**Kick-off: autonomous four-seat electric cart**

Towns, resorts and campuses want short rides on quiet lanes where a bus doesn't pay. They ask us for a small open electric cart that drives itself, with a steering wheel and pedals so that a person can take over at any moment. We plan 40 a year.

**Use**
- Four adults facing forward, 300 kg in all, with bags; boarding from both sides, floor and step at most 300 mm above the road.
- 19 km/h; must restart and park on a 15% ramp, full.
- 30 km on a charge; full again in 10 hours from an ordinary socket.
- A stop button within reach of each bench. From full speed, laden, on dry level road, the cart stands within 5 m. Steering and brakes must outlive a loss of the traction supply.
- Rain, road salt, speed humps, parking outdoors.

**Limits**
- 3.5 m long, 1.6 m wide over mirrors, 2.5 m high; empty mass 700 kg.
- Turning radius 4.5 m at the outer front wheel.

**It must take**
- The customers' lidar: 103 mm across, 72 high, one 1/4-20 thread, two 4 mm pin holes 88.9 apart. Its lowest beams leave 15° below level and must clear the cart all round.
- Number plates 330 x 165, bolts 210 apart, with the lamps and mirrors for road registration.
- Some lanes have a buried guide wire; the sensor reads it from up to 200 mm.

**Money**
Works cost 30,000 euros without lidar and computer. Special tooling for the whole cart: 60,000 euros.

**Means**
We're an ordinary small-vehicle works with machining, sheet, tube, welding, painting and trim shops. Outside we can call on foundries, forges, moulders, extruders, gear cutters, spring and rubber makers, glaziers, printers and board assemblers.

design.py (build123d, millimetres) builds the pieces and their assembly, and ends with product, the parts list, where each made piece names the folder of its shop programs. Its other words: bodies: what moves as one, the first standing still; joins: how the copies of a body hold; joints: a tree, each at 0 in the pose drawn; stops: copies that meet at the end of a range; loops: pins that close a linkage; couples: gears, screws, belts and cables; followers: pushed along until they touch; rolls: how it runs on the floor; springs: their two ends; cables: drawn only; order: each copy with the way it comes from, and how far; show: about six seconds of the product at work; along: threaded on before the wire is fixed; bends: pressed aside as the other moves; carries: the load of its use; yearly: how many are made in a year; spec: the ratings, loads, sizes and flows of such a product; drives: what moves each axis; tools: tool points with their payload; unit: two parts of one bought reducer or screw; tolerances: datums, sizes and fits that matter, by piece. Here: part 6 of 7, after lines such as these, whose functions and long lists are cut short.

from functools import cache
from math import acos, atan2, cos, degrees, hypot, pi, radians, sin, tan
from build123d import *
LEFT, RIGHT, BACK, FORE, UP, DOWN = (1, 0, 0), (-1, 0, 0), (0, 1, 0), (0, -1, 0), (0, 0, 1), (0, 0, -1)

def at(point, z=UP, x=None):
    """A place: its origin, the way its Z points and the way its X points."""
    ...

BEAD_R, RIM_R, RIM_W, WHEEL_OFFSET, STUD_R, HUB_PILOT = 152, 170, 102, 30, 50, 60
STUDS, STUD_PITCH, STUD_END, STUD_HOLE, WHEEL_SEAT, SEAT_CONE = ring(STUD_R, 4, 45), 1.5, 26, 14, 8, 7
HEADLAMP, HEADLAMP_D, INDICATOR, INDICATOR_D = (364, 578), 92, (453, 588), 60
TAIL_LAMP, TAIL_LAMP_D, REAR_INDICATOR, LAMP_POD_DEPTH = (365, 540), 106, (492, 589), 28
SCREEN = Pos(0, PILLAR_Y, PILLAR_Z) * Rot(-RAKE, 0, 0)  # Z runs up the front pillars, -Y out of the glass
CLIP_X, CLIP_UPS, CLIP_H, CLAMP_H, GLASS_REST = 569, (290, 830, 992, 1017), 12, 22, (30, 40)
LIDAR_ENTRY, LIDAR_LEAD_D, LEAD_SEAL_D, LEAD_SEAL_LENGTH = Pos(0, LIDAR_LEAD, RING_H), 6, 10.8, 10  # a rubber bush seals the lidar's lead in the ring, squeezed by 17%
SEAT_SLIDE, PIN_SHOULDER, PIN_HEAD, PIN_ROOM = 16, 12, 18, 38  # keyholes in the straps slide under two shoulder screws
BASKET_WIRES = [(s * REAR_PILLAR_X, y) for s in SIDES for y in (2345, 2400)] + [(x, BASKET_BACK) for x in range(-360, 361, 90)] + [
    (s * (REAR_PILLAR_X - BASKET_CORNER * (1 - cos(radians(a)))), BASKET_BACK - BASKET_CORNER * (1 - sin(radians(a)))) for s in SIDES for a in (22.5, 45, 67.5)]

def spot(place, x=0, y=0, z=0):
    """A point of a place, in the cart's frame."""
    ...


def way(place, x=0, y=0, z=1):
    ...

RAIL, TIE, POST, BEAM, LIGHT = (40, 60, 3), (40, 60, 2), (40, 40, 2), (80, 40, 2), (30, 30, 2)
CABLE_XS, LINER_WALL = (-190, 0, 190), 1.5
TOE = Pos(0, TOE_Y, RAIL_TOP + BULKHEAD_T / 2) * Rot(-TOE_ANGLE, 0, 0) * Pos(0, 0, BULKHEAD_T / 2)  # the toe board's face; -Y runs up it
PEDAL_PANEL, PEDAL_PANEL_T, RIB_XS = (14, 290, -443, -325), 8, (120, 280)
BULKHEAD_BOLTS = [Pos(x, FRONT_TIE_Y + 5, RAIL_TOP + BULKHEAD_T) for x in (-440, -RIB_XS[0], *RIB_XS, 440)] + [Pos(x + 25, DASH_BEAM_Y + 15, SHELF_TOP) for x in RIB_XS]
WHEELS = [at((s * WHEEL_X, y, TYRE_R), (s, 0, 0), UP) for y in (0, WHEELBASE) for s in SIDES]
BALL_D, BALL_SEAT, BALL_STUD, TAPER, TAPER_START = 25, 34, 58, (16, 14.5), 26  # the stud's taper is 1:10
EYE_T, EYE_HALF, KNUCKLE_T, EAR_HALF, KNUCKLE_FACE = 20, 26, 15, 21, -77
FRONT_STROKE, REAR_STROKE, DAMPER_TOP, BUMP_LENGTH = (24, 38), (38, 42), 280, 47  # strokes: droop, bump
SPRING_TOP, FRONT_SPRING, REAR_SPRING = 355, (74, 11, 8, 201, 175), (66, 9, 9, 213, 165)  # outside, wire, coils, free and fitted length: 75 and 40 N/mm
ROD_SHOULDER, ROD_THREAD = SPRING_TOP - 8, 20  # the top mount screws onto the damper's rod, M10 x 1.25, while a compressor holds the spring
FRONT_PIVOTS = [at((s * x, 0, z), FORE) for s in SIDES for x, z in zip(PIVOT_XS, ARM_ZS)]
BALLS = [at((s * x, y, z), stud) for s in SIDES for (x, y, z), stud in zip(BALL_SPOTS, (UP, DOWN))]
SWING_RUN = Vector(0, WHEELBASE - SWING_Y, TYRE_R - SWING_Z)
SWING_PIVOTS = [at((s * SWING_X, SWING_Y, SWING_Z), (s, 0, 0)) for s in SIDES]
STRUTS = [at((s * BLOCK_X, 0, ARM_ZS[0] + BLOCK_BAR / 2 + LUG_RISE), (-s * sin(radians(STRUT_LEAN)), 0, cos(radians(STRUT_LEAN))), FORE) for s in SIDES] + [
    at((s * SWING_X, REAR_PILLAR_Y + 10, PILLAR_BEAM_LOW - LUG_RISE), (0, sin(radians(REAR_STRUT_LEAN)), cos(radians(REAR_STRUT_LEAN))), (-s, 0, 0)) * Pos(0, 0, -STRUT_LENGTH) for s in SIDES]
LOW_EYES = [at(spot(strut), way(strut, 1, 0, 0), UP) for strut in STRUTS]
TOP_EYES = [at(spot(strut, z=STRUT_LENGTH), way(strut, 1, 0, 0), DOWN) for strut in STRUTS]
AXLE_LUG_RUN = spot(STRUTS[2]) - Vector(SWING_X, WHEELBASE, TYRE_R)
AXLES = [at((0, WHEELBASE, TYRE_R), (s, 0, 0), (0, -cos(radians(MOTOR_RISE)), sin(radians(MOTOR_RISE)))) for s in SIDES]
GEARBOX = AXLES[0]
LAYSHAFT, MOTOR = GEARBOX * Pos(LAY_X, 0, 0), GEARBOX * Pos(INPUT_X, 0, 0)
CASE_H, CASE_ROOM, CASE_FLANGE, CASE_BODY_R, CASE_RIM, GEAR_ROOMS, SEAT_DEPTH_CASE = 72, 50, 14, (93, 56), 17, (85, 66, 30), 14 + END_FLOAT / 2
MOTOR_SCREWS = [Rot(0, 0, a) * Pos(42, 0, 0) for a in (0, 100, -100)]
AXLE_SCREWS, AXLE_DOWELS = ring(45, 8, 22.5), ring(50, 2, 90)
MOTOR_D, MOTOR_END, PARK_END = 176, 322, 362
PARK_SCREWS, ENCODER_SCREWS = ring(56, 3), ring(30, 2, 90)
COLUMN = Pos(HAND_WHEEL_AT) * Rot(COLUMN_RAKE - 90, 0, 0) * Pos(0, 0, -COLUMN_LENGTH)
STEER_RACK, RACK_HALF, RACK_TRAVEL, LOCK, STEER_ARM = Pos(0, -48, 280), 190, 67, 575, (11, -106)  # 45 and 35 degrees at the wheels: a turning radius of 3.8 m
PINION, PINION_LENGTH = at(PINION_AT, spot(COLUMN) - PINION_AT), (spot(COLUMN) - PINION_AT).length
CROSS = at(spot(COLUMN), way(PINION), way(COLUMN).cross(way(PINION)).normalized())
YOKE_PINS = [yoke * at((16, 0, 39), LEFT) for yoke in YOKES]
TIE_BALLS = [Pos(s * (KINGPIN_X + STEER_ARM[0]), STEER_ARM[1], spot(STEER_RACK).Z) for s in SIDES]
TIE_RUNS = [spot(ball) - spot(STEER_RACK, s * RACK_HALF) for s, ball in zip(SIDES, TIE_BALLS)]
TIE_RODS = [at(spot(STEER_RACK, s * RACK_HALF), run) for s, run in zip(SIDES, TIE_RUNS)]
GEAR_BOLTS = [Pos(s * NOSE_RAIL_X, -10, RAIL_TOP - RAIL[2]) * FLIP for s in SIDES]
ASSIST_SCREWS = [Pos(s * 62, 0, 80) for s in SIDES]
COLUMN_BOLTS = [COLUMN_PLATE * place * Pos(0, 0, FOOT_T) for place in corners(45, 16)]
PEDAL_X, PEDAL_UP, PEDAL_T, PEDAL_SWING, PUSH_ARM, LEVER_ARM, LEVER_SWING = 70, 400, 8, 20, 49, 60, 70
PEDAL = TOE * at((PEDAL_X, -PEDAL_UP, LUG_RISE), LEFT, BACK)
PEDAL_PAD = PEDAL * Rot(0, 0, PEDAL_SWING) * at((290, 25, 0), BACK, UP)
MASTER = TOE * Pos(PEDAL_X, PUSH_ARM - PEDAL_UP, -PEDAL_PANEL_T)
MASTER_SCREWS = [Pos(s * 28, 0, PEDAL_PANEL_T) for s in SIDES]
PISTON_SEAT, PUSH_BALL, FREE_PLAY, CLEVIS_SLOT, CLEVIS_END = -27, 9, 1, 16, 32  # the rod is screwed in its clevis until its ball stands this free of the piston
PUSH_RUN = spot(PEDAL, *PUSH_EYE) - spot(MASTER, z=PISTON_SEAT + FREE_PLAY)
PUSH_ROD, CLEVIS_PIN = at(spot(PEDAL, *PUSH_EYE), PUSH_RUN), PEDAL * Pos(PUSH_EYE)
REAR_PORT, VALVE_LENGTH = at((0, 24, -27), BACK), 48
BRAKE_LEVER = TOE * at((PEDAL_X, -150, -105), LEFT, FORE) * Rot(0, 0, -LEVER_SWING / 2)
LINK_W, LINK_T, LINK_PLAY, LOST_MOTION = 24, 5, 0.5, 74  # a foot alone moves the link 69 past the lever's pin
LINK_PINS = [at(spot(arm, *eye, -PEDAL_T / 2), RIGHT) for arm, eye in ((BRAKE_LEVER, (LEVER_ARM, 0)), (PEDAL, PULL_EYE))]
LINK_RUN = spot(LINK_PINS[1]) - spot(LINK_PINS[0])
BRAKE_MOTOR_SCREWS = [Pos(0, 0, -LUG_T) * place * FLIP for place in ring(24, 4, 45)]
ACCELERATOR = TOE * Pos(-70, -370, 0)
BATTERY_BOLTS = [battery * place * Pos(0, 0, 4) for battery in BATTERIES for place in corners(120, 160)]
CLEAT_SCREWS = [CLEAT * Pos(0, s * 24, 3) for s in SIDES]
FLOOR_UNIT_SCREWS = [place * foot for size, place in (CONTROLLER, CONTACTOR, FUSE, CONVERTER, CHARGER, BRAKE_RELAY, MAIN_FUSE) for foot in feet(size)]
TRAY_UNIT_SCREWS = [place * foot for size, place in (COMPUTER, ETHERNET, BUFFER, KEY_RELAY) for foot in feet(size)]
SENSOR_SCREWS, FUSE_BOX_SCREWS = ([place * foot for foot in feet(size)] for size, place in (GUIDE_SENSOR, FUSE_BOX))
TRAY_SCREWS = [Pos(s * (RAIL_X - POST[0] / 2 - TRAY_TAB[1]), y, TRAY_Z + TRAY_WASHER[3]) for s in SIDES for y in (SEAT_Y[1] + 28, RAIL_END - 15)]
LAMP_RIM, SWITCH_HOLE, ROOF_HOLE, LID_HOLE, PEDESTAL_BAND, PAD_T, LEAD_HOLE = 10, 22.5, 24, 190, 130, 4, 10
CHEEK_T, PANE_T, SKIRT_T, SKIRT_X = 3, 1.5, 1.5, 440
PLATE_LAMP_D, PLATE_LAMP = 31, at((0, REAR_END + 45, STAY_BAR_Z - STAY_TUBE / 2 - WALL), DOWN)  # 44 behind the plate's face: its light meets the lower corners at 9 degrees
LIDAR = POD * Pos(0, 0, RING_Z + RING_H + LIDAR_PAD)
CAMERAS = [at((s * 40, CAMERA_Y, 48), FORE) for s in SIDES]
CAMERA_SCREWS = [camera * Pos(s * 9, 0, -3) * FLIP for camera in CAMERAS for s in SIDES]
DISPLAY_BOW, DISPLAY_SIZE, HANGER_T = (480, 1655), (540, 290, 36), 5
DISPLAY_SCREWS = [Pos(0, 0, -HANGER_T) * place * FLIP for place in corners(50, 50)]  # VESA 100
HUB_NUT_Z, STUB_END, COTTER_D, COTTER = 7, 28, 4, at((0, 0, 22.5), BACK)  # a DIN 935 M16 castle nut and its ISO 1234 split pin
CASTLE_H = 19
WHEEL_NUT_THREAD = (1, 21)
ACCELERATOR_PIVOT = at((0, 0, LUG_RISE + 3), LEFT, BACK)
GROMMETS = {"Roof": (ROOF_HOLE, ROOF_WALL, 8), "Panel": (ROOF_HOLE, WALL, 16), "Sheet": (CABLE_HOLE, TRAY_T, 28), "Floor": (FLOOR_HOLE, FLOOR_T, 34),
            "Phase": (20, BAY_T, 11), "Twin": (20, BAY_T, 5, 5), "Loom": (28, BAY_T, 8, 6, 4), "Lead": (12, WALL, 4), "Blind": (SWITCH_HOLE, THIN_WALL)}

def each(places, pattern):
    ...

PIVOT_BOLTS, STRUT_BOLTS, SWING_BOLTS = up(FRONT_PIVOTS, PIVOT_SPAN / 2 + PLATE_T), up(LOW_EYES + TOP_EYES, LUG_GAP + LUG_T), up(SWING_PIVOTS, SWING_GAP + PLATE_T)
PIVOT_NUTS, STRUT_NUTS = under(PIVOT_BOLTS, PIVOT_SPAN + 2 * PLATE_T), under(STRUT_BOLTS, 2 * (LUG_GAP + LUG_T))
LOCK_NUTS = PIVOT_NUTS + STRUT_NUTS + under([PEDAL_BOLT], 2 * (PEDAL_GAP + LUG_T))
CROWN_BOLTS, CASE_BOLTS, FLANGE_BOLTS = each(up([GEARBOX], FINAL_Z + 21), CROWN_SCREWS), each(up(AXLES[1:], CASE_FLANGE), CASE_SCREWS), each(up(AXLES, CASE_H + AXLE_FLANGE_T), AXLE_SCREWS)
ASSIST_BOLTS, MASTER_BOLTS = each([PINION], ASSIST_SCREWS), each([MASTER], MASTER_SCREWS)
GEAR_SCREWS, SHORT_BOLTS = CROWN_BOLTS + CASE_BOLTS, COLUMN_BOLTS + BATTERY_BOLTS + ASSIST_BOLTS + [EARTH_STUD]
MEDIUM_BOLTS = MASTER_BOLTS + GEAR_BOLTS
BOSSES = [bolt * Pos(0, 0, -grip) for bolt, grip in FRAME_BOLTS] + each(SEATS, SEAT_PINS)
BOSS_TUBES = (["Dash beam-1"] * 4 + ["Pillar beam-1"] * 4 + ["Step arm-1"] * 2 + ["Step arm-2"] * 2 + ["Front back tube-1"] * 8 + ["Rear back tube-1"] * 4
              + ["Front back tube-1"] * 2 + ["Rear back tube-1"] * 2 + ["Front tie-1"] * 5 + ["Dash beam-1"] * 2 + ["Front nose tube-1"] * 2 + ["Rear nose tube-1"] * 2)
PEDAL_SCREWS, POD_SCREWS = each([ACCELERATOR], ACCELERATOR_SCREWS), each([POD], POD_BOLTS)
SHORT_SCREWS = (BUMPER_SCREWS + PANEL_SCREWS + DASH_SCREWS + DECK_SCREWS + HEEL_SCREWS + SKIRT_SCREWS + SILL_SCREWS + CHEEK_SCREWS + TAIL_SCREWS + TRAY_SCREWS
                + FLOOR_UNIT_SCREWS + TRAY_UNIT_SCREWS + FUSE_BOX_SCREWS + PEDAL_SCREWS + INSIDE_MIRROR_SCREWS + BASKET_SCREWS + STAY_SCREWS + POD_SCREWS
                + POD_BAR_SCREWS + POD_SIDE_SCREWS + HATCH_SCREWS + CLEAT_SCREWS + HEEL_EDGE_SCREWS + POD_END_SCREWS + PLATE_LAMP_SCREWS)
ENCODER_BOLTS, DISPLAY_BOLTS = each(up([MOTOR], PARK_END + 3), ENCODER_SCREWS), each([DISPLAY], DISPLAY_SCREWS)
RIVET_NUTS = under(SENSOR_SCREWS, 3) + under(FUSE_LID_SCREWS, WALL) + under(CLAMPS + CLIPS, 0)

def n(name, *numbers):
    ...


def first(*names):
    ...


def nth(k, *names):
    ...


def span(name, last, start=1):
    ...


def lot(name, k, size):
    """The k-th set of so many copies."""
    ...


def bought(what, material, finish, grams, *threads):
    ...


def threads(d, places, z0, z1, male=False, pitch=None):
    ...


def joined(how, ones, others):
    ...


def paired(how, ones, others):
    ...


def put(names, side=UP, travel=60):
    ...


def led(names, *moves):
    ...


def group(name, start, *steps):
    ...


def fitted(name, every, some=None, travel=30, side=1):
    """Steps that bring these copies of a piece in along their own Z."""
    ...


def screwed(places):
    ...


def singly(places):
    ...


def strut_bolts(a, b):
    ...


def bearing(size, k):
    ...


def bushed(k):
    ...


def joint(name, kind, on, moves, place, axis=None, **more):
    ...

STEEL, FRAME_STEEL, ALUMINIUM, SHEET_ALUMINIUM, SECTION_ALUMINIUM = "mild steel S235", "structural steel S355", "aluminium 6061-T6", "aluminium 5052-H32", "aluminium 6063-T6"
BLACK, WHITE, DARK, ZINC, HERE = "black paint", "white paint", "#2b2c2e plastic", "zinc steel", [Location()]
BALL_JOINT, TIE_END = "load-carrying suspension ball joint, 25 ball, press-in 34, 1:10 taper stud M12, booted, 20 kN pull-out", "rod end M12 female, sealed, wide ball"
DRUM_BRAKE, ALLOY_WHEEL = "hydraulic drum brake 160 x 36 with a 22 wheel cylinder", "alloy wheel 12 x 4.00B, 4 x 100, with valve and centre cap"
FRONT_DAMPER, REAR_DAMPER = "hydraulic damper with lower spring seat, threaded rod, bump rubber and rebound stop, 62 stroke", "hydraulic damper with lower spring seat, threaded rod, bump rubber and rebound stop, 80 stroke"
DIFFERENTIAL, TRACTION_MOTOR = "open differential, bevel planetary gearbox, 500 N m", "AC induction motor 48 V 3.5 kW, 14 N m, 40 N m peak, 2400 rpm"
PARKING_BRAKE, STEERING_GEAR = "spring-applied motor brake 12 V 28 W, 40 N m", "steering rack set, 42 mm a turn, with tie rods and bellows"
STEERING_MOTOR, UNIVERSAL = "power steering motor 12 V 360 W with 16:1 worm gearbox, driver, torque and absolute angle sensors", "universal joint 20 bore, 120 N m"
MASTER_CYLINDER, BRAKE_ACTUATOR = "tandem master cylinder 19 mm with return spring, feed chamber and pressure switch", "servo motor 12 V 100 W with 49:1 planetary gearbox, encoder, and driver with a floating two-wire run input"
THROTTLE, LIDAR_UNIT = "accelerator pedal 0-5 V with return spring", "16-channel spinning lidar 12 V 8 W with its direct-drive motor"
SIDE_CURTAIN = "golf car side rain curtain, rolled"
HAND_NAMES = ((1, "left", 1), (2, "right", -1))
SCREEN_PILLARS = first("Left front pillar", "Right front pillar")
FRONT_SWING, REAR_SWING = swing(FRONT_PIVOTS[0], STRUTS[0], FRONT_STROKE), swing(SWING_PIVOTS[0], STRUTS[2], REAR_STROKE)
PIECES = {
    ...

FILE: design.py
    "Hub nut": bought("castle nut DIN 935 M16, class 8", "steel", ZINC, 39, threads(16, HERE, 0, CASTLE_H)),
    "Split pin": {**bought("split pin ISO 1234 4 x 28", STEEL, ZINC, 3), "set": True},
    "Spindle washer": bought("hardened washer 17 x 30 x 3", "steel", "blackened steel", 11),
    "Hub washer": bought("hardened washer 17 x 30 x 6", "steel", "blackened steel", 23),
    "Column washer": bought("hardened washer 13 x 24 x 4", "steel", "blackened steel", 10),
    "Tray washer": bought("thick washer DIN 7349 M5", STEEL, ZINC, 2),
    "Lever washer": bought("large washer ISO 7093 M6", STEEL, ZINC, 3),
    "Roof washer": bought("body washer 8.4 x 35 x 1.5", "stainless steel 304", "stainless steel", 11),
    "Brow washer": bought("body washer 8.4 x 35 x 1.5, coated white", "stainless steel 304", WHITE, 11),
    "Roof sleeve": bought("spacer sleeve 8.4 x 12 x 13", "stainless steel 304", "stainless steel", 6),
    "Gear key": bought("parallel key DIN 6885 8 x 7 x 16", "steel C45", "steel", 6),
    "Column key": bought("parallel key DIN 6885 6 x 6 x 25", "steel C45", "steel", 7),
    "Input seal": bought("radial shaft seal 20 x 35 x 5", "rubber NBR", "black rubber", 7),
    "Axle seal": bought("radial shaft seal 30 x 42 x 7", "rubber NBR", "black rubber", 10),
    "Ball joint": bought(BALL_JOINT, "steel", ZINC, 130),
    "Joint ball": bought(BALL_JOINT, "alloy steel 42CrMo4", "steel", 120, threads(12, HERE, TAPER_START + KNUCKLE_T - 1, BALL_STUD, True)),
    "Tie rod end": bought(TIE_END, "steel", ZINC, 85, threads(12, [at((0, 0, 0), RIGHT)], 50, 24)),
    "Tie ball": bought(TIE_END, "bearing steel 100Cr6", "steel", 30),
    "Brake backplate": bought(DRUM_BRAKE, "steel", ZINC, 1500),
    "Brake drum": bought(DRUM_BRAKE, "cast iron", "dark grey paint", 2100),
    "Wheel stud": bought("knurled wheel stud M12 x 1.5 x 41, class 10.9", "steel", ZINC, 45, threads(12, HERE, -4, STUD_END, True, STUD_PITCH)),
    "Wheel nut": bought("closed wheel nut M12 x 1.5 with 60 degree cone seat, 19 across flats, class 10", "steel", "chrome", 38, threads(12, HERE, *WHEEL_NUT_THREAD, pitch=STUD_PITCH)),
    "Wheel": bought(ALLOY_WHEEL, "aluminium A356", "#d4d6d8 paint", 4300),
    "Wheel cap": bought(ALLOY_WHEEL, "ABS", "#d4d6d8 paint", 15),
    "Tyre": bought("tubeless tyre 145/70 R12", "rubber NR", "black rubber", 5200),
    "Front damper": bought(FRONT_DAMPER, "steel", BLACK, 1100),
    "Front damper rod": bought(FRONT_DAMPER, "steel", "chrome", 220, threads(10, HERE, ROD_SHOULDER, ROD_SHOULDER + ROD_THREAD, True, 1.25)),
    "Front top mount": bought("screw-on damper eye M10 x 1.25 with spring seat 76", "steel", ZINC, 280, threads(10, HERE, ROD_SHOULDER, ROD_SHOULDER + ROD_THREAD + 3, pitch=1.25)),
    "Front bump rubber": bought(FRONT_DAMPER, "rubber NR", "black rubber", 35),
    "Rear damper": bought(REAR_DAMPER, "steel", BLACK, 1100),
    "Rear damper rod": bought(REAR_DAMPER, "steel", "chrome", 220, threads(10, HERE, ROD_SHOULDER, ROD_SHOULDER + ROD_THREAD, True, 1.25)),
    "Rear top mount": bought("screw-on damper eye M10 x 1.25 with spring seat 68", "steel", ZINC, 280, threads(10, HERE, ROD_SHOULDER, ROD_SHOULDER + ROD_THREAD + 3, pitch=1.25)),
    "Rear bump rubber": bought(REAR_DAMPER, "rubber NR", "black rubber", 35),
    "Differential case": bought(DIFFERENTIAL, "ductile iron", "steel", 2700),
    "Side gear": bought(DIFFERENTIAL, "steel", "steel", 110),
    "Motor stator": bought(TRACTION_MOTOR, "aluminium", "#7d8a88 paint", 19000, threads(8, MOTOR_SCREWS, CASE_H, CASE_H + 20), threads(6, PARK_SCREWS, MOTOR_END, MOTOR_END - 14)),
    "Motor rotor": bought(TRACTION_MOTOR, "steel", "steel", 9500),
    "Parking brake": bought(PARKING_BRAKE, "steel", ZINC, 2900, threads(4, ENCODER_SCREWS, PARK_END, PARK_END - 9)),
    "Parking brake disc": bought(PARKING_BRAKE, "steel", "steel", 300),
    "Motor encoder": bought("magnetic encoder 5 V, 64 pulses", "PA6", "black plastic", 80),
    "Rack housing": bought(STEERING_GEAR, "aluminium", "aluminium", 1400, threads(8, each([STEER_RACK.inverse() * PINION], ASSIST_SCREWS), -8, -16), threads(8, each([STEER_RACK.inverse()], GEAR_BOLTS), -RAIL[2], -RAIL[2] - 17)),
    "Rack bar": bought(STEERING_GEAR, "steel", "steel", 1200),
    "Steering pinion": bought(STEERING_GEAR, "steel", "steel", 130),
    "Tie rod": bought(STEERING_GEAR, "steel", ZINC, 250, threads(12, HERE, TIE_RUNS[0].length - 75, TIE_RUNS[0].length - 28, True)),
    "Bellows": bought(STEERING_GEAR, "rubber CR", "black rubber", 35),
    "Steering motor": bought(STEERING_MOTOR, "aluminium", "aluminium", 4600),
    "Steering motor shaft": bought(STEERING_MOTOR, "steel", "steel", 900),
    "Joint yoke": bought(UNIVERSAL, "steel", "blackened steel", 190),
    "Joint cross": bought(UNIVERSAL, "steel", "steel", 55),
    "Steering wheel": bought("steering wheel 360, steel core, 20 bore with keyway", "steel", "black plastic", 1600),
    "Master cylinder": bought(MASTER_CYLINDER, "aluminium", "aluminium", 550, threads(8, MASTER_SCREWS, -PEDAL_PANEL_T, -PEDAL_PANEL_T - 12), threads(10, [REAR_PORT], 0, -11, pitch=1)),
    "Brake piston": bought(MASTER_CYLINDER, "steel", "steel", 57),
    "Push rod": bought("ball-ended master cylinder push rod M8", "steel C45", ZINC, 25, threads(8, HERE, -CLEVIS_SLOT - 3, -CLEVIS_END - 14, True)),
    "Clevis": bought("clevis DIN 71752 G 8 x 16", "steel", ZINC, 37, threads(8, HERE, -CLEVIS_END, -CLEVIS_SLOT)),
    "Clevis pin": bought("grooved clevis pin 8 x 20", "steel C45", ZINC, 10),
    "Proportioning valve": bought("screw-in brake proportioning valve M10 x 1, knee 15 bar, slope 0.25", "steel", ZINC, 90, threads(10, HERE, -9, 0, True, 1)),
    "Link pin": bought("flat head shoulder screw M8 x 20, hardened shoulder 12 x 5.5", "steel", "blackened steel", 20, threads(8, HERE, -20, 0, True)),
    "Brake motor": bought(BRAKE_ACTUATOR, "steel", BLACK, 2200, threads(5, BRAKE_MOTOR_SCREWS, -5, -18)),
    "Brake motor shaft": bought(BRAKE_ACTUATOR, "steel", "steel", 120, threads(6, HERE, -3.7, 12)),
    "Accelerator base": bought(THROTTLE, "PA6-GF30", "black plastic", 200),
    "Accelerator pedal": bought(THROTTLE, "PA6-GF30", "black plastic", 250),
    "Battery": bought("lithium iron phosphate battery 51.2 V 60 Ah 150 A with protection, manager and thermistors", "steel", "dark grey paint", 36000),
    "Motor controller": bought("AC motor controller 48 V 275 A with key input, precharge, brake output and terminal covers, IP65", "aluminium", "dark grey paint", 2700),
    "Contactor": bought("main contactor 48 V 200 A, 12 V coil, sealed, with auxiliary contact and terminal covers", "PA6", "black plastic", 450),
    "Main fuse": bought("covered fuse holder with two 150 A fuses, 80 V", "PA6", "black plastic", 190),
    "Isolator": bought("battery isolator switch 60 V 300 A with removable key", "PA6", "black plastic", 220, threads(22, HERE, -SKIRT_T, 10, True, 1)),
    "Branch fuse": bought("covered busbar 300 A with a 30 A and a 5 A fuse, 80 V", "PA6", "black plastic", 160),
    "Key relay": bought("relay box 12 V 70 A with a 60 s off-delay, coil and timer fed from its battery terminal, key sense input to 60 V and five fused outputs", "PA6", "black plastic", 200),
    "Brake relay": bought("off-delay timer relay 12 V 10 A, 2 s, trigger input to 60 V, with coil suppressor", "PA6", "black plastic", 80),
    "Stalk switch": bought("clamp-on column switch for indicators, lights and horn, 12 V 5 A", "PA6", "black plastic", 180),
    "Horn": bought("disc horn 12 V 36 W with M8 stud", "steel", BLACK, 210, threads(8, HERE, -18, 0, True)),
    "Reservoir": bought("remote brake fluid reservoir 110 ml with cap and dipstick", "PP", "black plastic", 60, threads(INDICATOR_D - LAMP_RIM - 1, HERE, -13, 0, True, 2)),
    "Seat pin": bought("flat head shoulder screw M8, shoulder 12 x 6.5", "steel", ZINC, 19, threads(8, HERE, -14, 0, True)),
    "Rack cap": bought("ribbed domed plug for tube 40 x 40 x 3", "LDPE", "#c9ccce plastic", 12),
    "Side bar cap": bought("ribbed buffer plug for tube 30 x 30 x 2", "LDPE", "black plastic", 12),
    "Pod seal": bought("self-adhesive closed-cell sealing strip 10 x 4.3", "foam", "black rubber", 18),
    "Roof antenna": bought("self-adhesive fin antenna for the correction link", "ASA", "white plastic", 60),
    "Converter": bought("DC-DC converter 48 V to 13.8 V 50 A, fused, with enable input and reverse-current blocking, IP65", "aluminium", "aluminium", 1300),
    "Charger": bought("on-board charger 100-240 V to 58 V 15 A, isolated, with a drive interlock contact that opens on mains, IP66", "aluminium", "aluminium", 3400),
    "Computer": bought("fanless vehicle computer 12 V 120 W with CAN, Ethernet and mobile link", "aluminium", "dark grey paint", 4200),
    "Ethernet hub": bought("5-port Ethernet hub 12 V 5 W with a booster for one IEEE 802.3bt PoE port of 60 W", "steel", "dark grey paint", 250),
    "Buffer battery": bought("high-rate sealed lead battery 12 V 5 Ah, 90 A for 5 s, in a holder with a 70 A fuse", "ABS", "black plastic", 1900),
    "Fuse box": bought("fuse and relay box 12 V 60 A with CAN inputs and outputs", "PA6", "black plastic", 600),
    "Guide sensor": bought("guide-wire sensor 12 V 2 W, IP67", "PA6", "black plastic", 700),
    "Stop button": bought("emergency stop button 22 mm, two normally closed contacts, 24 V 3 A, sealed back, IP67", "PA6", "#d0281e plastic", 60, threads(22, HERE, -14, 0, True, 1)),
    "Direction switch": bought("rotary selector switch 22 mm, 24 V 3 A", "PA6", "black plastic", 45, threads(22, HERE, -14, 0, True, 1)),
    "Key switch": bought("two-pole key switch 22 mm, 60 V 5 A", "PA6", "chrome", 55, threads(22, HERE, -14, 0, True, 1)),
    "Touch screen": bought("8 inch touch screen 12 V 6 W on a stem", "ABS", "black plastic", 520, threads(22, HERE, -14, 0, True, 1)),
    "Switch nut": bought("panel nut M22 x 1", "PA6", "black plastic", 2, threads(22, HERE, 0, 5, pitch=1)),
    "Display": bought("24 inch display 12 V 25 W, VESA 100", "ABS", "black plastic", 3200, threads(4, DISPLAY_SCREWS, -HANGER_T, -13)),
    **{name: bought(what, "PC", finish, grams, threads(d - LAMP_RIM - 1, HERE, -13, 0, True, 2)) for name, what, finish, grams, d in (
        ("Headlamp", "LED headlamp 92 mm 12 V 15 W", "#bcd8de plastic", 260, HEADLAMP_D), ("Tail lamp", "LED stop and tail lamp 106 mm 12 V 4 W", "#b0201c plastic", 170, TAIL_LAMP_D),
        ("Signal lamp", "LED signal lamp 60 mm 12 V 2 W", "#c9c6bf plastic", 55, INDICATOR_D), ("Side marker", "LED side marker lamp 60 mm 12 V 2 W", "#d9622b plastic", 55, INDICATOR_D))},
    **{name: bought(f"ring nut M{d - LAMP_RIM - 1} x 2", "PA6", "black plastic", 8, threads(d - LAMP_RIM - 1, HERE, 0, 6, pitch=2))
       for name, d in (("Headlamp nut", HEADLAMP_D), ("Tail lamp nut", TAIL_LAMP_D), ("Signal lamp nut", INDICATOR_D), ("Inlet nut", INDICATOR_D), ("Reservoir nut", INDICATOR_D))},
    "Mirror": bought("door mirror 140 x 150 with M8 stud", "PP", "black plastic", 480, threads(8, HERE, -16, 0, True)),
    "Inside mirror": bought("inside rear-view mirror 250", "ABS", "black plastic", 300),
    "Plate lamp": bought("LED number plate lamp 31 mm 12 V 1 W", "PC", "#c9c6bf plastic", 15, threads(PLATE_LAMP_D - LAMP_RIM - 1, HERE, -13, 0, True, 2)),
    "Plate lamp nut": bought("ring nut M20 x 2", "PA6", "black plastic", 3, threads(PLATE_LAMP_D - LAMP_RIM - 1, HERE, 0, 6, pitch=2)),
    "Rear reflector": bought("self-adhesive reflector 58", "acrylic", "#a8231f plastic", 18),
    "Side reflector": bought("self-adhesive reflector 170 x 32", "acrylic", "#d8483a plastic", 40),
    "Lower glass": bought("toughened safety glass 1104 x 532 x 4", "glass", "clear", 5850),
    "Upper glass": bought("toughened safety glass 1104 x 452 x 4", "glass", "clear", 5000),
    "Side curtain": bought(SIDE_CURTAIN, "fabric", "#c9ccce plastic", 3200),
    "Curtain end": bought(SIDE_CURTAIN, "fabric", "black plastic", 40),
    "Rear curtain": bought("golf car rear rain curtain, rolled", "fabric", "#c9ccce plastic", 1500),
    "Curtain strap": bought("hook-and-loop webbing strap 25", "fabric", "black plastic", 12),
    "Lidar base": bought(LIDAR_UNIT, "aluminium", "aluminium", 430, threads(6.35, HERE, 0, 9, pitch=1.27)),
    "Lidar rotor": bought(LIDAR_UNIT, "aluminium", BLACK, 360),
    "Lidar window": bought(LIDAR_UNIT, "PC", "#16323c plastic", 40),
    "Lidar screw": bought("socket cap screw 1/4-20 x 2.5 inch", "stainless steel 304", "stainless steel", 18, threads(6.35, HERE, -63.5, -38, True, 1.27)),
    "Lead seal": bought(f"sealing grommet for a {LIDAR_LEAD_D} cable in a {LEAD_HOLE} bore", "rubber EPDM", "black rubber", 1),
    "Diamond pin": bought("diamond locating pin 4 x 12 with a press-in shank, hardened and ground", "steel", "steel", 1),
    "Camera": bought("Ethernet camera 12 V 3 W with lens, IP67", "aluminium", BLACK, 140, threads(4, each([CAMERAS[0].inverse()], CAMERA_SCREWS[:2]), -3, -12)),
    "Lidar interface": bought("lidar interface and sensor hub 4 W, PoE in, 12 V out", "aluminium", "dark grey paint", 280),
    "Inertial unit": bought("inertial measuring unit 12 V 1 W", "aluminium", "#d9772b paint", 60),
    "Satellite receiver": bought("GNSS receiver with antenna 12 V 3 W", "ABS", "white plastic", 320),
    **{f"{place} grommet": bought(f"grommet for a {hole} hole in a {wall} wall, bore {' + '.join(map(str, cables)) or 'closed'}", "rubber EPDM", "black rubber", hole // 6) for place, (hole, wall, *cables) in GROMMETS.items()},
}

BODIES = {
    "frame": first("Front tie"),
    "rack": first("Rack bar"),
    "pinion": first("Steering pinion", "Steering motor shaft") + nth(2, "Joint yoke", "Yoke pin"),
    "cross": first("Joint cross"),
    "column": first("Column shaft", "Joint yoke", "Yoke pin", "Column key", "Steering wheel", "Column washer") + n("Steering nut", 3) + span("Inner ring 6004", 2),
    "rear axle": first("Left gear case", "Right gear case", "Breather", "Input seal", "Motor stator", "Parking brake", "Motor encoder") + span("Gear screw", len(GEAR_SCREWS), 7) + span("Motor screw", 3)
    + span("Parking brake screw", 3) + span("Outer ring 6204", 4) + n("Brake backplate", 3, 4) + span("Backplate screw", 16, 9) + span("Flange screw", len(FLANGE_BOLTS)) + span("Axle dowel", 4)
    + span("Axle lug", 4) + n("Strut bolt", 3, 4) + n("Eye sleeve", 3, 4) + n("Lock nut", 7, 8)
    + [name for k in (1, 2) for name in nth(k, "Oil plug", "Case dowel", "Outer ring 6007", "Outer ring 6205", "Axle seal", "Axle tube", "Axle flange", "Axle end", "Trailing arm", "Knee brace", "Swing eye", "Swing bush", "Small screw")],
    "differential": first("Differential case", "Final gear") + span("Gear screw", 6) + span("Inner ring 6007", 2),
    "layshaft": first("Layshaft", "Lay gear", "Gear key") + n("Inner ring 6204", 1, 2),
    "rotor": first("Input shaft", "Motor rotor", "Parking brake disc") + n("Inner ring 6204", 3, 4),
    "brake pedal": first("Brake pedal", "Pedal plate", "Pedal rubber", "Pedal hub") + n("Pivot bush", 9, 10) + nth(2, "Link pin", "Link nut"),
    "pull link": first("Pull link"),
    "push rod": first("Push rod", "Clevis", "Clevis nut", "Clevis pin", "Clevis clip"),
    "brake lever": first("Brake motor shaft", "Brake lever", "Lever washer", "Lever screw", "Link pin", "Link nut"),
    "brake piston": first("Brake piston"),
    "accelerator": first("Accelerator pedal"),
    "lidar rotor": first("Lidar rotor"),
}

JOINTS = [
    joint("steering", "hinge", "frame", "pinion", PINION * Pos(0, 0, 100), range=[-LOCK, LOCK]),
    joint("rack", "slide", "frame", "rack", STEER_RACK, LEFT, range=[-RACK_TRAVEL, RACK_TRAVEL]),
    joint("cross", "hinge", "pinion", "cross", CROSS, way(CROSS, 0, 1, 0)),
    joint("column", "hinge", "frame", "column", COLUMN * Pos(0, 0, 300)),
    joint("rear suspension", "hinge", "frame", "rear axle", SWING_PIVOTS[0], range=REAR_SWING),  # arms and axle swing as one frame, which also resists roll
    joint("final drive", "hinge", "rear axle", "differential", GEARBOX),
    joint("layshaft", "hinge", "rear axle", "layshaft", LAYSHAFT),
    joint("motor", "hinge", "rear axle", "rotor", MOTOR),
    joint("brake", "hinge", "frame", "brake lever", BRAKE_LEVER, range=[0, LEVER_SWING]),
    joint("brake pedal", "hinge", "frame", "brake pedal", PEDAL, RIGHT, range=[0, PEDAL_SWING]),
    joint("pull link", "hinge", "brake pedal", "pull link", LINK_PINS[1] * Pos(0, 0, LINK_T / 2), LEFT, range=[-5, 25]),
    joint("push rod", "hinge", "brake pedal", "push rod", CLEVIS_PIN, range=[-2, 22]),
    joint("brake piston", "slide", "frame", "brake piston", MASTER, range=[-19, 0]),
    joint("accelerator", "hinge", "frame", "accelerator", ACCELERATOR * ACCELERATOR_PIVOT, RIGHT, range=[0, PEDAL_SWING], holds_by=first("Accelerator base", "Accelerator pedal")),
    joint("lidar", "hinge", "frame", "lidar rotor", LIDAR * Pos(0, 0, 37)),
]
LOOPS = [{"between": ["cross", "column"], "at": spot(CROSS, 17), "axis": way(CROSS, 1, 0, 0)},
         {"between": ["pull link", "brake lever"], "at": spot(LINK_PINS[0], z=LINK_T / 2), "axis": LEFT},  # the return spring keeps the slot's end on the pin; a foot can lift it off
         {"between": ["brake piston", "push rod"], "type": "slot", "at": spot(PUSH_ROD, z=-PUSH_RUN.length), "axis": LEFT, "along": way(MASTER)}]
STOPS = [{"joint": "accelerator", "at": end, "between": first("Accelerator pedal", other)} for end, other in ((0, "Accelerator base"), (PEDAL_SWING, "Bulkhead"))] + [
    {"joint": "rear suspension", "at": end, "between": first("Rear damper", "Rear damper rod")} for end in REAR_SWING]
SPRINGS = []
TEE_NUTS = {"Front seat board-1": span("Tee nut", 12), "Rear seat board-1": span("Tee nut", 24, 13), "Front back board-1": n("Tee nut", 25, 26), "Front back board-2": n("Tee nut", 27, 28),
            "Rear back board-1": span("Tee nut", 32, 29)}
# Screws in tapped holes go in with thread locker, and the gear case has a liquid gasket and sealed threads; neither is listed as a join
JOINS = [
    *joined("weld", first("Front tie"), span("Main rail", 2) + span("Side rail", 2) + span("Nose rail", 2)),  # MIG
    *joined("weld", span("Main rail", 2), span("Cross tie", 4)), *joined("weld", span("Suspension plate", 2), span("Nose rail", 2)),
    *joined("weld", first("Dash beam"), span("Nose post", 2) + span("Cowl bracket", 2)), *joined("weld", first("Bulkhead"), span("Toe rail", 2) + span("Bulkhead rib", 2)),
    *joined("weld", first("Pedal panel"), span("Bulkhead rib", 2) + n("Lug", 5, 6)), *paired("weld", span("Cowl former", 2), span("Nose post", 2)),
    *joined("weld", first("Floor"), span("Main rail", 2) + span("Side rail", 2) + span("Cross tie", 4) + span("Outrigger", 6) + span("Spine rail", 2) + span("Floor bearer", 2)),
    *joined("weld", span("Spine rail", 2), first("Front tie", "Cross tie")), *joined("weld", span("Floor bearer", 2), n("Cross tie", 2, 3)),
    *joined("weld", first("Bay wall"), first("Floor") + n("Rear post", 2, 4)), *joined("snap", span("Twin grommet", 2) + first("Loom grommet"), first("Bay wall")), ["Lead grommet-1", "Tail panel-1", "snap"],
    *paired("weld", span("Seat post", 4), n("Outrigger", 1, 4, 2, 5)), *paired("weld", span("Rear post", 4), n("Main rail", 1, 1, 2, 2)), *paired("weld", span("Tray tab", 4), span("Rear post", 4)),
    *joined("weld", first("Front nose tube"), n("Seat post", 1, 2)), *joined("weld", first("Front back tube"), n("Seat post", 3, 4)),
    *joined("weld", span("Upper rail", 2), first("Rear nose tube", "Rear back tube", "Tail tie")), *joined("weld", first("Pillar beam"), span("Beam riser", 2) + span("Strut saddle", 2)),
    *joined("weld", first("Bumper beam"), span("Bumper iron", 2)), ["Actuator bracket-1", "Nose rail-1", "weld"], ["Lead liner-1", "Front back tube-1", "glue"], ["Outlet liner-1", "Grab rail-1", "glue"],
    *paired("weld", span("Frame boss", len(BOSSES)), BOSS_TUBES), *paired("glue", span("Cable liner", 15), [tie for tie in first("Front tie") + span("Cross tie", 4) for _ in CABLE_XS]),
    *[join for k, hub in enumerate(span("Pivot tube", 4) + first("Pedal hub"), 1) for join in joined("press", lot("Pivot bush", k, 2), [hub])],
    ["Lay gear-1", "Layshaft-1", "press"], ["Input seal-1", "Left gear case-1", "press"], *joined("press", span("Case dowel", 2), first("Right gear case")),
    *joined("press", n("Inner ring 6204", 1, 2), first("Layshaft")), *joined("press", n("Inner ring 6204", 3, 4), first("Input shaft")), *joined("press", span("Inner ring 6007", 2), first("Differential case")),
    *paired("press", span("Tyre", 4), span("Wheel", 4)),  # the beads are levered over the rim and seated by air at 2 bar
    *joined("weld", first("Column flange", "Stop console"), first("Column tube")), ["Stalk switch-1", "Column tube-1", "clamp"], ["Stop plate-1", "Grab rail-1", "weld"],
    *joined("press", span("Outer ring 6004", 2), first("Column tube")), *joined("press", span("Inner ring 6004", 2), first("Column shaft")),
    *paired("press", span("Yoke pin", 2), span("Joint yoke", 2)),
    *joined("weld", first("Pedal plate", "Pedal hub"), first("Brake pedal")), ["Pedal rubber-1", "Pedal plate-1", "glue"], ["Link seal-1", "Bulkhead-1", "glue"], ["Clevis clip-1", "Clevis pin-1", "snap"], *joined("press", span("Standoff", 4), first("Electronics tray")),  # the standoffs are self-clinching
    ["Floor mat-1", "Floor-1", "glue"], ["Left arch trim-1", "Left side panel-1", "glue"], ["Right arch trim-1", "Right side panel-1", "glue"],
    *joined("glue", span("Rear reflector", 2), first("Rear bumper")), *paired("glue", span("Side reflector", 2), span("Pedestal skirt", 2)),
    *[[f"{pad} foam-{k}", f"{pad} {other}-{k}", "glue"] for pad, k in (("Front seat", 1), ("Rear seat", 1), ("Front back", 1), ("Front back", 2), ("Rear back", 1)) for other in ("board", "cover")],
    *paired("weld", span("Hip foot", 4), span("Front hip rail", 2) + span("Rear hip rail", 2)), *paired("weld", span("Foot plate", 6), span("Back post", 4) + first("Grab rail") * 2),
    *joined("weld", first("Front header"), SCREEN_PILLARS + span("Roof rail", 2)), *joined("weld", first("Rear header"), span("Rear pillar", 2) + span("Roof rail", 2)),
    *joined("weld", span("Roof bow", 3), span("Roof rail", 2)), *joined("weld", first("Rear curtain rod"), span("Rear pillar", 2)), ["Display hanger-1", "Roof bow-1", "weld"],
    *joined("tie", span("Curtain strap", 16, 13), first("Rear curtain", "Rear curtain rod")),
    *joined("glue", first("Lower glass", "Upper glass"), span("Side channel", 2)), *paired("glue", span("Cross channel", 2) + span("Bar gasket", 2), first("Lower glass", "Upper glass") * 2),
    *joined("glue", span("Bar gasket", 2), first("Windshield bar")), ["Windshield tab-1", "Cross channel-1", "glue"],  # sealant on primed rubber; the rests and clips carry the glass
    *paired("glue", span("Curtain track", 2), span("Rear pillar", 2)), ["Roof antenna-1", "Roof-1", "glue"], *paired("press", span("Side bar cap", 2), span("Pod side bar", 2)),
    *joined("weld", first("Basket frame", "Basket rim"), span("Basket wire", len(BASKET_WIRES)) + span("Basket strap", 2)), ["Basket floor-1", "Basket frame-1", "weld"],
    *joined("weld", span("Stay post", 2), first("Stay top", "Stay bar")), *joined("weld", span("Stay leg", 2), first("Stay bar")), *paired("weld", span("Stay foot", 2), span("Stay leg", 2)),  # TIG
    *[[tee, board, "press"] for board, tees in TEE_NUTS.items() for tee in tees],  # held by four prongs driven into the wood
    *paired("press", span("Rivet nut", len(RIVET_NUTS)), span("Nose rail", 2) + first("Dash") * 2 + SCREEN_PILLARS + sorted(SCREEN_PILLARS * len(CLIP_UPS))),  # the setting tool upsets their shanks behind the wall
    ["Turret-1", "Pod lid-1", "glue"], *joined("glue", first("Pod pane", "Pod seal"), first("Pod tray")), *joined("press", first("Lidar dowel", "Diamond pin", "Lead seal"), first("Lidar ring")),
]
WISHBONE_STEPS, KNUCKLE_STEPS, AXLE_STEPS, SHAFT_STEPS, TIE_STEPS, STRUT_STEPS, WHEEL_STEPS, SIDE_STEPS, QUARTER_STEPS = ([] for _ in range(9))

for k, hand, s in HAND_NAMES:
    out, inward, lower, upper, rear = Vector(s, 0, 0), Vector(-s, 0, 0), 2 * k - 1, 2 * k, k + 2
    for level, j in (("lower", lower), ("upper", upper)):
        legs, eye, clevis = lot(f"{level.title()} leg", k, 2), n(f"{level.title()} eye", k), lot("Lug", k, 2) if j == lower else []
        BODIES[f"{level} arm {hand}"] = nth(j, "Pivot tube", "Wishbone block", "Ball joint") + lot("Pivot bush", j, 2) + legs + eye + clevis + (nth(k, "Strut bolt", "Eye sleeve") + n("Lock nut", k + 4) if clevis else [])
        JOINS += joined("weld", legs, nth(j, "Pivot tube", "Wishbone block")) + joined("weld", eye + clevis, n("Wishbone block", j)) + joined("press", n("Ball joint", j), eye)
        WISHBONE_STEPS += [group(f"{level} wishbone {hand}", f"Pivot tube-{j}", put(legs, out), put(n("Wishbone block", j), out), put(eye, out), *([put(clevis)] if clevis else []), *bushed(j),
                                 put(n("Pivot sleeve", j), FORE, 160), put(nth(j, "Ball joint", "Joint ball"), -way(BALLS[j - 1]), 80))]
    BODIES[f"knuckle {hand}"] = nth(k, "Brake plate", "Spindle", "Lower ear", "Upper ear", "Steering arm", "Brake backplate", "Inner ring 30205", "Inner ring 30204", "Bearing shim", "Spindle washer", "Hub nut", "Split pin", "Tie ball", "Tie washer", "Tie bolt", "Steering nut") + lot(
        "Joint ball", k, 2) + lot("Joint nut", k, 2) + lot("Backplate screw", k, 4)
    BODIES[f"tie rod {hand}"] = nth(k, "Tie rod", "Tie rod end", "Toe nut")
    JOINTS += [
        joint(f"front suspension {hand}", "hinge", "frame", f"lower arm {hand}", FRONT_PIVOTS[lower - 1], (0, -s, 0), range=FRONT_SWING),
        joint(f"upper arm {hand}", "hinge", "frame", f"upper arm {hand}", FRONT_PIVOTS[upper - 1], (0, -s, 0), range=[-9, 13.6]),
        joint(f"steering pivot {hand}", "ball", f"lower arm {hand}", f"knuckle {hand}", BALLS[lower - 1], UP, range={"tilt": [-20, 20], "lean": [-20, 20], "turn": [-48, 48]}),
        joint(f"tie rod {hand}", "ball", "rack", f"tie rod {hand}", TIE_RODS[k - 1], range=[-20, 20]),
    ]
    LOOPS += [{"between": [f"upper arm {hand}", f"knuckle {hand}"], "type": "ball", "at": spot(BALLS[upper - 1]), "axis": UP},
              {"between": [f"tie rod {hand}", f"knuckle {hand}"], "type": "ball", "at": spot(TIE_BALLS[k - 1]), "axis": UP}]
    for end, j, carrier, arm, hub in (("front", k, f"knuckle {hand}", f"lower arm {hand}", nth(k, "Outer ring 30205", "Outer ring 30204", "Hub seal", "Grease cap")),
                                      ("rear", rear, "rear axle", "rear axle", nth(k, "Half shaft", "Side gear", "Hub washer", "Inner ring 6205") + nth(rear, "Hub nut", "Split pin"))):
        strut, damper, piston = STRUTS[j - 1], f"{end} damper {hand}", f"{end} damper rod {hand}"
        (droop, bump), spring, spring_length = (FRONT_STROKE, f"Front spring-{k}", FRONT_SPRING[4]) if j == k else (REAR_STROKE, f"Coil spring-{k}", REAR_SPRING[4])
        barrel, plunger, cushion, mount = (f"{end.title()} {part}-{k}" for part in ("damper", "damper rod", "bump rubber", "top mount"))
        BODIES[f"{end} wheel {hand}"] = nth(j, "Wheel", "Wheel cap", "Tyre", "Brake drum") + n(f"{end.title()} hub", k) + lot("Wheel stud", j, 4) + lot("Wheel nut", j, 4) + hub
        BODIES[damper], BODIES[piston] = [barrel, spring, f"Eye bush-{j}"], [plunger, cushion, mount, f"Eye bush-{j + 4}"]
        JOINTS += [joint(f"{end} wheel {hand}", "hinge", carrier, f"{end} wheel {hand}", WHEELS[j - 1] * Pos(0, 0, -WHEEL_OFFSET), LEFT),
                   joint(f"{end} strut {hand}", "hinge", arm, damper, LOW_EYES[j - 1]), joint(damper, "slide", damper, piston, strut * Pos(0, 0, 205), range=[-bump, droop])]
        LOOPS.append({"between": [piston, "frame"], "at": spot(TOP_EYES[j - 1]), "axis": way(TOP_EYES[j - 1])})
        SPRINGS.append({"copy": spring, "from": [damper, spot(strut, z=SPRING_TOP - spring_length)], "to": [piston, spot(strut, z=SPRING_TOP)]})
        JOINS += paired("press", n("Eye bush", j, j + 4), [barrel, mount])
        JOINS += joined("press", lot("Wheel stud", j, 4), n(f"{end.title()} hub", k))  # their knurls bite into the hub
        STRUT_STEPS.append(group(f"{end} strut {hand}", [barrel, plunger, cushion], put([spring], way(strut), 200), put([mount], way(strut), 30),
                                 *[put(nth(bush, "Eye bush", "Eye sleeve"), way(LOW_EYES[j - 1]), 30) for bush in (j, j + 4)]))
        WHEEL_STEPS += [put(n("Brake drum", j), out, 90), group(f"{end} wheel {hand}", f"Wheel-{j}", put(n("Tyre", j), out, 160), put(n("Wheel cap", j), out)), put([f"@{end} wheel {hand}"], out, 260), put(lot("Wheel nut", j, 4), out)]
    STOPS += [{"joint": f"front suspension {hand}", "at": end, "between": nth(k, "Front damper", "Front damper rod")} for end in FRONT_SWING]
    JOINS += [
        *joined("weld", lot("Outrigger", k, 3), nth(k, "Main rail", "Side rail")), *joined("weld", lot("Swing lug", k, 2), n("Outrigger", 3 * k)), *joined("weld", n("Nose post", k), nth(k, "Nose rail", "Bumper iron")),
        *joined("weld", n("Upper rail", k), lot("Rear post", k, 2) + nth(k, "Beam riser", "Drop post")), [*nth(k, "Step arm", "Drop post"), "weld"],
        *joined("weld", n("Strut bridge", k), span("Suspension plate", 2) + lot("Lug", k + 3, 2)), *joined("weld", n("Strut saddle", k), lot("Strut lug", k, 2)),
        *joined("weld", n("Brake plate", k), nth(k, "Spindle", "Lower ear", "Upper ear", "Steering arm")), *joined("press", nth(k, "Outer ring 30205", "Outer ring 30204", "Hub seal", "Grease cap"), n("Front hub", k)),
        *joined("weld", n("Axle tube", k), nth(k, "Axle flange", "Axle end", "Trailing arm", "Knee brace") + lot("Axle lug", k, 2)), *joined("weld", n("Trailing arm", k), nth(k, "Swing eye", "Knee brace")), [*nth(k, "Swing bush", "Swing eye"), "press"],
        *joined("press", lot("Axle dowel", k, 2), first(f"{hand.title()} gear case")), [*nth(k, "Axle seal", "Axle end"), "press"], [*nth(k, "Inner ring 6205", "Half shaft"), "press"],
        *joined("weld", [SCREEN_PILLARS[k - 1]], nth(k, "Pillar foot", "Glass rest")), [f"Rear pillar-{k}", f"Pillar foot-{rear}", "weld"], *joined("weld", n("Roof rail", k), lot("Roof spacer", k, 3) + n("Brow post", k)),
        *joined("weld", n("Curtain rod", k), ["Front header-1", f"Rear pillar-{k}"]), *joined("tie", lot("Curtain strap", k, 6), nth(k, "Side curtain", "Curtain rod")),
        *joined("glue", [SCREEN_PILLARS[k - 1]], nth(k, "Side channel", "Quarter channel")), *joined("glue", n("Quarter pane", k), nth(k, "Quarter channel", "Quarter edging")),
        *joined("weld", first(f"{hand.title()} basket brace"), ["Basket rim-1", f"Basket strap-{k}"]),
        *joined("weld", lot("Sill cap", k, 2), n("Sill", k)), *joined("press", lot("Rack cap", k, 2), n("Rack rail", k)),
    ]
    KNUCKLE_STEPS += [
        group(f"front hub {hand}", f"Front hub-{k}", put(lot("Wheel stud", k, 4), inward), put(bearing(30205, k), inward), put(n("Hub seal", k), inward)),
        group(f"corner {hand}", f"Brake plate-{k}", put(n("Spindle", k), out), put(nth(k, "Lower ear", "Upper ear", "Steering arm"), inward), put(n("Brake backplate", k), out, 110),
              put(lot("Backplate screw", k, 4), out), put([f"@front hub {hand}"], out, 100), put(n("Bearing shim", k), out), put(bearing(30204, k), out),
              put(n("Spindle washer", k), out), put(n("Hub nut", k), out), put(n("Split pin", k), -way(WHEELS[k - 1] * COTTER), 30), put(n("Grease cap", k), out),
              put([f"@lower wishbone {hand}"], DOWN), put(n("Joint nut", lower), UP, 20), put([f"@upper wishbone {hand}"], UP), put(n("Joint nut", upper), DOWN, 20),
              put([f"@front strut {hand}"], way(STRUTS[k - 1]), 220), *strut_bolts(k - 1, k)),
        put([f"@corner {hand}"], out, 300)]
    AXLE_STEPS += [
        group(f"axle half {hand}", f"Axle tube-{k}", put(n("Axle flange", k), inward), put(n("Axle end", k), out), put(n("Trailing arm", k), -SWING_RUN), put(nth(k, "Swing eye", "Knee brace"), -SWING_RUN),
              put(lot("Axle lug", k, 2), AXLE_LUG_RUN), put(nth(k, "Swing bush", "Swing sleeve"), out), put(n("Axle seal", k), out)),
        group(f"rear hub {hand}", f"Rear hub-{k}", put(lot("Wheel stud", rear, 4), inward))]
    SHAFT_STEPS += [put(lot("Axle dowel", k, 2), out), put([f"@axle half {hand}"], out),
                    *[led([name], out * 35, way(AXLES[k - 1] * screw, 160, 0, 0)) for name, screw in zip(lot("Flange screw", k, len(AXLE_SCREWS)), AXLE_SCREWS)], put(n("Half shaft", k), out, 500), put(bearing(6205, k), out, 120),
                    put(n("Brake backplate", rear), out, 110), put(lot("Backplate screw", rear, 4), out), put([f"@rear hub {hand}"], out, 110), put(n("Hub washer", k), out), put(n("Hub nut", rear), out),
                    put(n("Split pin", rear), -way(WHEELS[rear - 1] * COTTER), 30)]
    TIE_STEPS += [put(n("Toe nut", k), TIE_RUNS[k - 1], 40), put(nth(k, "Tie rod end", "Tie ball"), TIE_RUNS[k - 1], 40)]
    SIDE_STEPS += [group(f"side panel {hand}", f"{hand.title()} side panel-1", put(first(f"{hand.title()} arch trim"), DOWN, 450)), led([f"@side panel {hand}"], (0, 0, 8), out * 220)]
    QUARTER_STEPS += [put(n("Dash cheek", k), out, 130), put(n("Quarter gusset", k), out), group(f"quarter pane {hand}", f"Quarter pane-{k}", put(n("Quarter channel", k), way(SCREEN, 0, -1, 0))),
                      put([f"@quarter pane {hand}"], out), put(n("Quarter edging", k), BACK), put(n("Side marker", k), out), put(n("Mirror", k), out),
                      led([f"Signal lamp nut-{k + 5}", f"Mirror nut-{k}"], inward * 18, (0, 420, 420))]


def padded(pad, k, side):
    return [put(n(f"{pad} foam", k), side), put(n(f"{pad} cover", k), side, 140)]


def bench(k, end):
    """A cushion with its hip rails and straps, built aside."""
    return [*[group(f"{end.lower()} hip rail {hand}", f"Hip foot-{2 * k + j - 2}", put(n(f"{end} hip rail", j), UP, 90)) for j, hand, _ in HAND_NAMES],
            group(f"{end.lower()} bench", f"{end} seat board-1", put(TEE_NUTS[f"{end} seat board-1"]), put(lot("Seat strap", k, 2), DOWN), *[put([f"@{end.lower()} hip rail {hand}"], (s, 0, 0), 120) for _, hand, s in HAND_NAMES],
                  put(lot("Seat screw", k, 12), DOWN), *padded(f"{end} seat", 1, UP)), put(lot("Seat pin", k, 2)), led([f"@{end.lower()} bench"], (0, -SEAT_SLIDE, 0), (0, 0, 120))]


NORMAL = way(TOE)
ORDER = [
    # The frame is welded
    {"put": first("Front tie")}, put(span("Main rail", 2), BACK), put(span("Cross tie", 4), UP, 80), put(span("Outrigger", 6) + span("Spine rail", 2) + span("Floor bearer", 2), UP, 80), put(span("Side rail", 2), UP, 80), put(span("Swing lug", 4), BACK),
    group("nose", "Suspension plate-2", put(span("Strut bridge", 2), FORE), put(first("Suspension plate"), FORE), put(span("Lug", 10, 7), DOWN), put(span("Nose rail", 2), BACK, 390)),
    put(["@nose"], FORE), put(first("Actuator bracket"), UP), put(span("Nose post", 2)), put(span("Bumper iron", 2), FORE), put(first("Bumper beam"), FORE),
    put(first("Dash beam")), put(span("Cowl bracket", 2) + span("Cowl former", 2), FORE), put(first("Floor"), UP, 10), put(span("Seat post", 4)),
    put(first("Front nose tube", "Front back tube")), put(span("Rear post", 4)), put(n("Tray tab", 1, 2), RIGHT), put(n("Tray tab", 3, 4), LEFT), put(first("Bay wall"), UP, 260), put(span("Upper rail", 2), BACK, 320), put(span("Drop post", 2), DOWN), put(span("Step arm", 2), DOWN), put(first("Tail tie"), BACK),
    put(first("Rear nose tube", "Rear back tube") + span("Beam riser", 2)), put(first("Pillar beam")), put(span("Strut saddle", 2), DOWN), put(span("Strut lug", 4), DOWN),
    *fitted("Frame boss", BOSSES, travel=45), put(span("Cable liner", 15), BACK, 45), put(first("Lead liner")),
    # Rear axle
    group("differential", "Differential case-1", put(n("Side gear", 1), LEFT), put(n("Side gear", 2), RIGHT), put(first("Final gear"), RIGHT), *screwed(CROWN_BOLTS), put(bearing(6007, 1), LEFT), put(bearing(6007, 2), RIGHT)),
    group("layshaft", "Layshaft-1", put(first("Gear key"), way(GEARBOX, 1, 0, 0)), put(first("Lay gear"), LEFT), put(bearing(6204, 1), LEFT), put(bearing(6204, 2), RIGHT)),
    group("input shaft", "Input shaft-1", put(bearing(6204, 3), LEFT, 80), put(bearing(6204, 4), RIGHT)),
    group("gear train", "@differential", put(["@layshaft"], way(GEARBOX, 1, 0, 0)), put(["@input shaft"], way(GEARBOX, 1, 0, 0))),
    *AXLE_STEPS,
    group("rear axle", "Right gear case-1", put(span("Case dowel", 2), LEFT), put(["@gear train"], LEFT, 90), put(first("Left gear case"), LEFT, 130), *screwed(CASE_BOLTS), put(first("Input seal"), LEFT), put(span("Oil plug", 2) + first("Breather"), RIGHT),
          *SHAFT_STEPS, led(first("Motor stator", "Motor rotor"), (40, 0, 0), (0, 0, 220)), put(span("Motor screw", 3), RIGHT, 165), led(first("Parking brake", "Parking brake disc"), (56, 0, 0), (0, 0, 200)),
          put(span("Parking brake screw", 3), LEFT, 54), put(first("Motor encoder"), LEFT, 20), *screwed(ENCODER_BOLTS)),
    put(["@rear axle"], DOWN, 300), *fitted("Swing bolt", SWING_BOLTS, travel=95), *fitted("Swing nut", SWING_BOLTS, travel=22, side=-1),
    # Steering and front suspension
    led(first("Rack housing", "Rack bar", "Steering pinion") + span("Tie rod", 2) + span("Bellows", 2), (0, 12, 1), (100, 0, 0), (0, 26, 0), (600, 0, 0)), *fitted("Medium bolt", MEDIUM_BOLTS, GEAR_BOLTS, 84),
    group("universal joint", "Joint yoke-2", put(first("Joint cross"), way(PINION)), put(first("Joint yoke"), way(COLUMN))),
    led(first("Steering motor", "Steering motor shaft"), way(PINION) * 19, (-60, 0, 40), (0, 0, 300)), *[led(step["put"], way(PINION) * 18, way(PINION, 0, -1, 0) * 40) for step in singly(ASSIST_BOLTS)],
    put(["@universal joint"], way(PINION), 40), put(n("Yoke pin", 2), way(YOKE_PINS[1]), 36),
    group("bulkhead", "Bulkhead-1", put(span("Bulkhead rib", 2), -NORMAL), put(first("Pedal panel"), NORMAL), put(span("Toe rail", 2) + n("Lug", 5, 6), NORMAL)), put(["@bulkhead"]), *screwed(BULKHEAD_BOLTS),
    put(first("Sheet grommet"), NORMAL), put(span("Floor grommet", 3) + first("Slot grommet") + n("Sheet grommet", 4)),
    put(span("Phase grommet", 3) + first("Twin grommet", "Loom grommet"), BACK, 15), put(n("Twin grommet", 2), LEFT, 15), put(first("Horn"), FORE, 30), put(first("Horn nut"), BACK, 20),
    group("column", "Column tube-1", put(first("Column flange"), -way(COLUMN)), put(first("Stop console"), way(COLUMN)),
          put(bearing(6004, 1), -way(COLUMN)), put(first("Column shaft"), way(COLUMN), 560), put(bearing(6004, 2), way(COLUMN), 90)),
    put(["@column"], way(COLUMN), 120), *screwed(COLUMN_BOLTS), put(n("Yoke pin", 1), way(YOKE_PINS[0]), 36),
    put(first("Stalk switch"), way(COLUMN), 110), put(first("Stop button"), way(COLUMN)), put(n("Switch nut", 4), -way(COLUMN)),
    put(first("Column key"), LEFT), put(first("Steering wheel"), way(COLUMN), 90), put(first("Column washer"), way(COLUMN)), put(n("Steering nut", 3), way(COLUMN)),
    *TIE_STEPS, *WISHBONE_STEPS, *STRUT_STEPS, *KNUCKLE_STEPS, *fitted("Pivot bolt", PIVOT_BOLTS, travel=185), *fitted("Lock nut", LOCK_NUTS, PIVOT_NUTS, 22),
    *[put([f"@rear strut {hand}"], BACK, 70) for _, hand, _ in HAND_NAMES], *strut_bolts(2, 8), put(span("Tie washer", 2), FORE, 30), put(span("Tie bolt", 2), UP, 60), put(span("Steering nut", 2), DOWN, 20),
    # Pedals and brakes
    put(first("Floor mat"), UP, 340),
    led(first("Master cylinder", "Brake piston"), NORMAL * -40, (-70, 40, -70)), *fitted("Medium bolt", MEDIUM_BOLTS, MASTER_BOLTS), put(first("Proportioning valve"), way(MASTER * REAR_PORT), 15),
    group("push rod", "Push rod-1", put(first("Clevis nut"), PUSH_RUN), put(first("Clevis"), PUSH_RUN)), put(["@push rod"], NORMAL), put(first("Link seal"), -NORMAL, 20),
    group("brake pedal", "Brake pedal-1", put(first("Pedal plate"), way(PEDAL_PAD)), put(first("Pedal hub"), LEFT), put(first("Pedal rubber"), way(PEDAL_PAD)), *bushed(5), put(first("Pedal sleeve"), LEFT)),
    put(["@brake pedal"], NORMAL), put(first("Pedal bolt"), RIGHT, 85), put(n("Lock nut", len(LOCK_NUTS)), LEFT, 20), put(first("Clevis pin"), RIGHT, 25), put(first("Clevis clip"), way(CLEVIS_PIN, 1, 0, 0), 15),
    put(first("Brake motor", "Brake motor shaft"), LEFT, 60), put(span("Brake motor screw", 4), RIGHT, 20), put(first("Brake lever"), RIGHT, 20), put(first("Lever washer"), RIGHT, 20), put(first("Lever screw"), RIGHT, 20),
    put(first("Pull link"), LINK_RUN, 100), put(span("Link pin", 2), RIGHT, 30), put(span("Link nut", 2), LEFT, 15),
    put(first("Accelerator base", "Accelerator pedal"), NORMAL), *screwed(PEDAL_SCREWS),
    # Electrics
    led(first("Main fuse"), (0, 0, 12), (0, 100, 0), (0, 0, 380)), put(n("Battery", 1), UP, 20), put(n("Battery", 2), UP, 20), *screwed(BATTERY_BOLTS), put(span("Floor nut", 8), DOWN), led(n("Short bolt", len(SHORT_BOLTS)), (0, 0, 20), (0, -150, 0)), put(n("Floor nut", 9), DOWN),
    led(first("Charger"), (0, 0, 12), (100, 0, 0), (0, -380, 0)), led(first("Motor controller", "Contactor", "Branch fuse", "Converter"), (0, 0, 12), (0, -380, 0)), put(first("Cable cleat", "Brake relay"), UP, 380), *fitted("Short screw", SHORT_SCREWS, CLEAT_SCREWS + FLOOR_UNIT_SCREWS[-4:], 380),
    *screwed(FLOOR_UNIT_SCREWS[:4] + FLOOR_UNIT_SCREWS[8:12]), *[led(step["put"], (0, 0, 20), (0, -150, 0)) for step in screwed(FLOOR_UNIT_SCREWS[4:8])], *screwed(FLOOR_UNIT_SCREWS[12:-4]),
    group("electronics", "Electronics tray-1", put(n("Sheet grommet", 2, 3)), put(span("Standoff", 4), DOWN), put(first("Interface board", "Computer", "Ethernet hub", "Buffer battery", "Key relay")), put(span("Board screw", 4)), *screwed(TRAY_UNIT_SCREWS)),
    led(["@electronics"], (0, 0, 15), (0, -320, 0), (0, 0, 250)), put(span("Tray washer", 4), UP, 20), *screwed(TRAY_SCREWS),
    put(span("Rivet nut", 2), DOWN), put(first("Guide sensor"), DOWN), put(span("Sensor screw", 2), DOWN), put(first("Fuse box")), *screwed(FUSE_BOX_SCREWS),
    # Body
    group("front skirt", "Pedestal skirt-1", put(first("Isolator"), BACK), put(n("Switch nut", 6), FORE)), *[group(f"sill {hand}", f"Sill-{k}", put(n("Sill cap", 2 * k - 1), (0, s, 0)), put(n("Sill cap", 2 * k), (0, -s, 0))) for k, hand, s in HAND_NAMES],
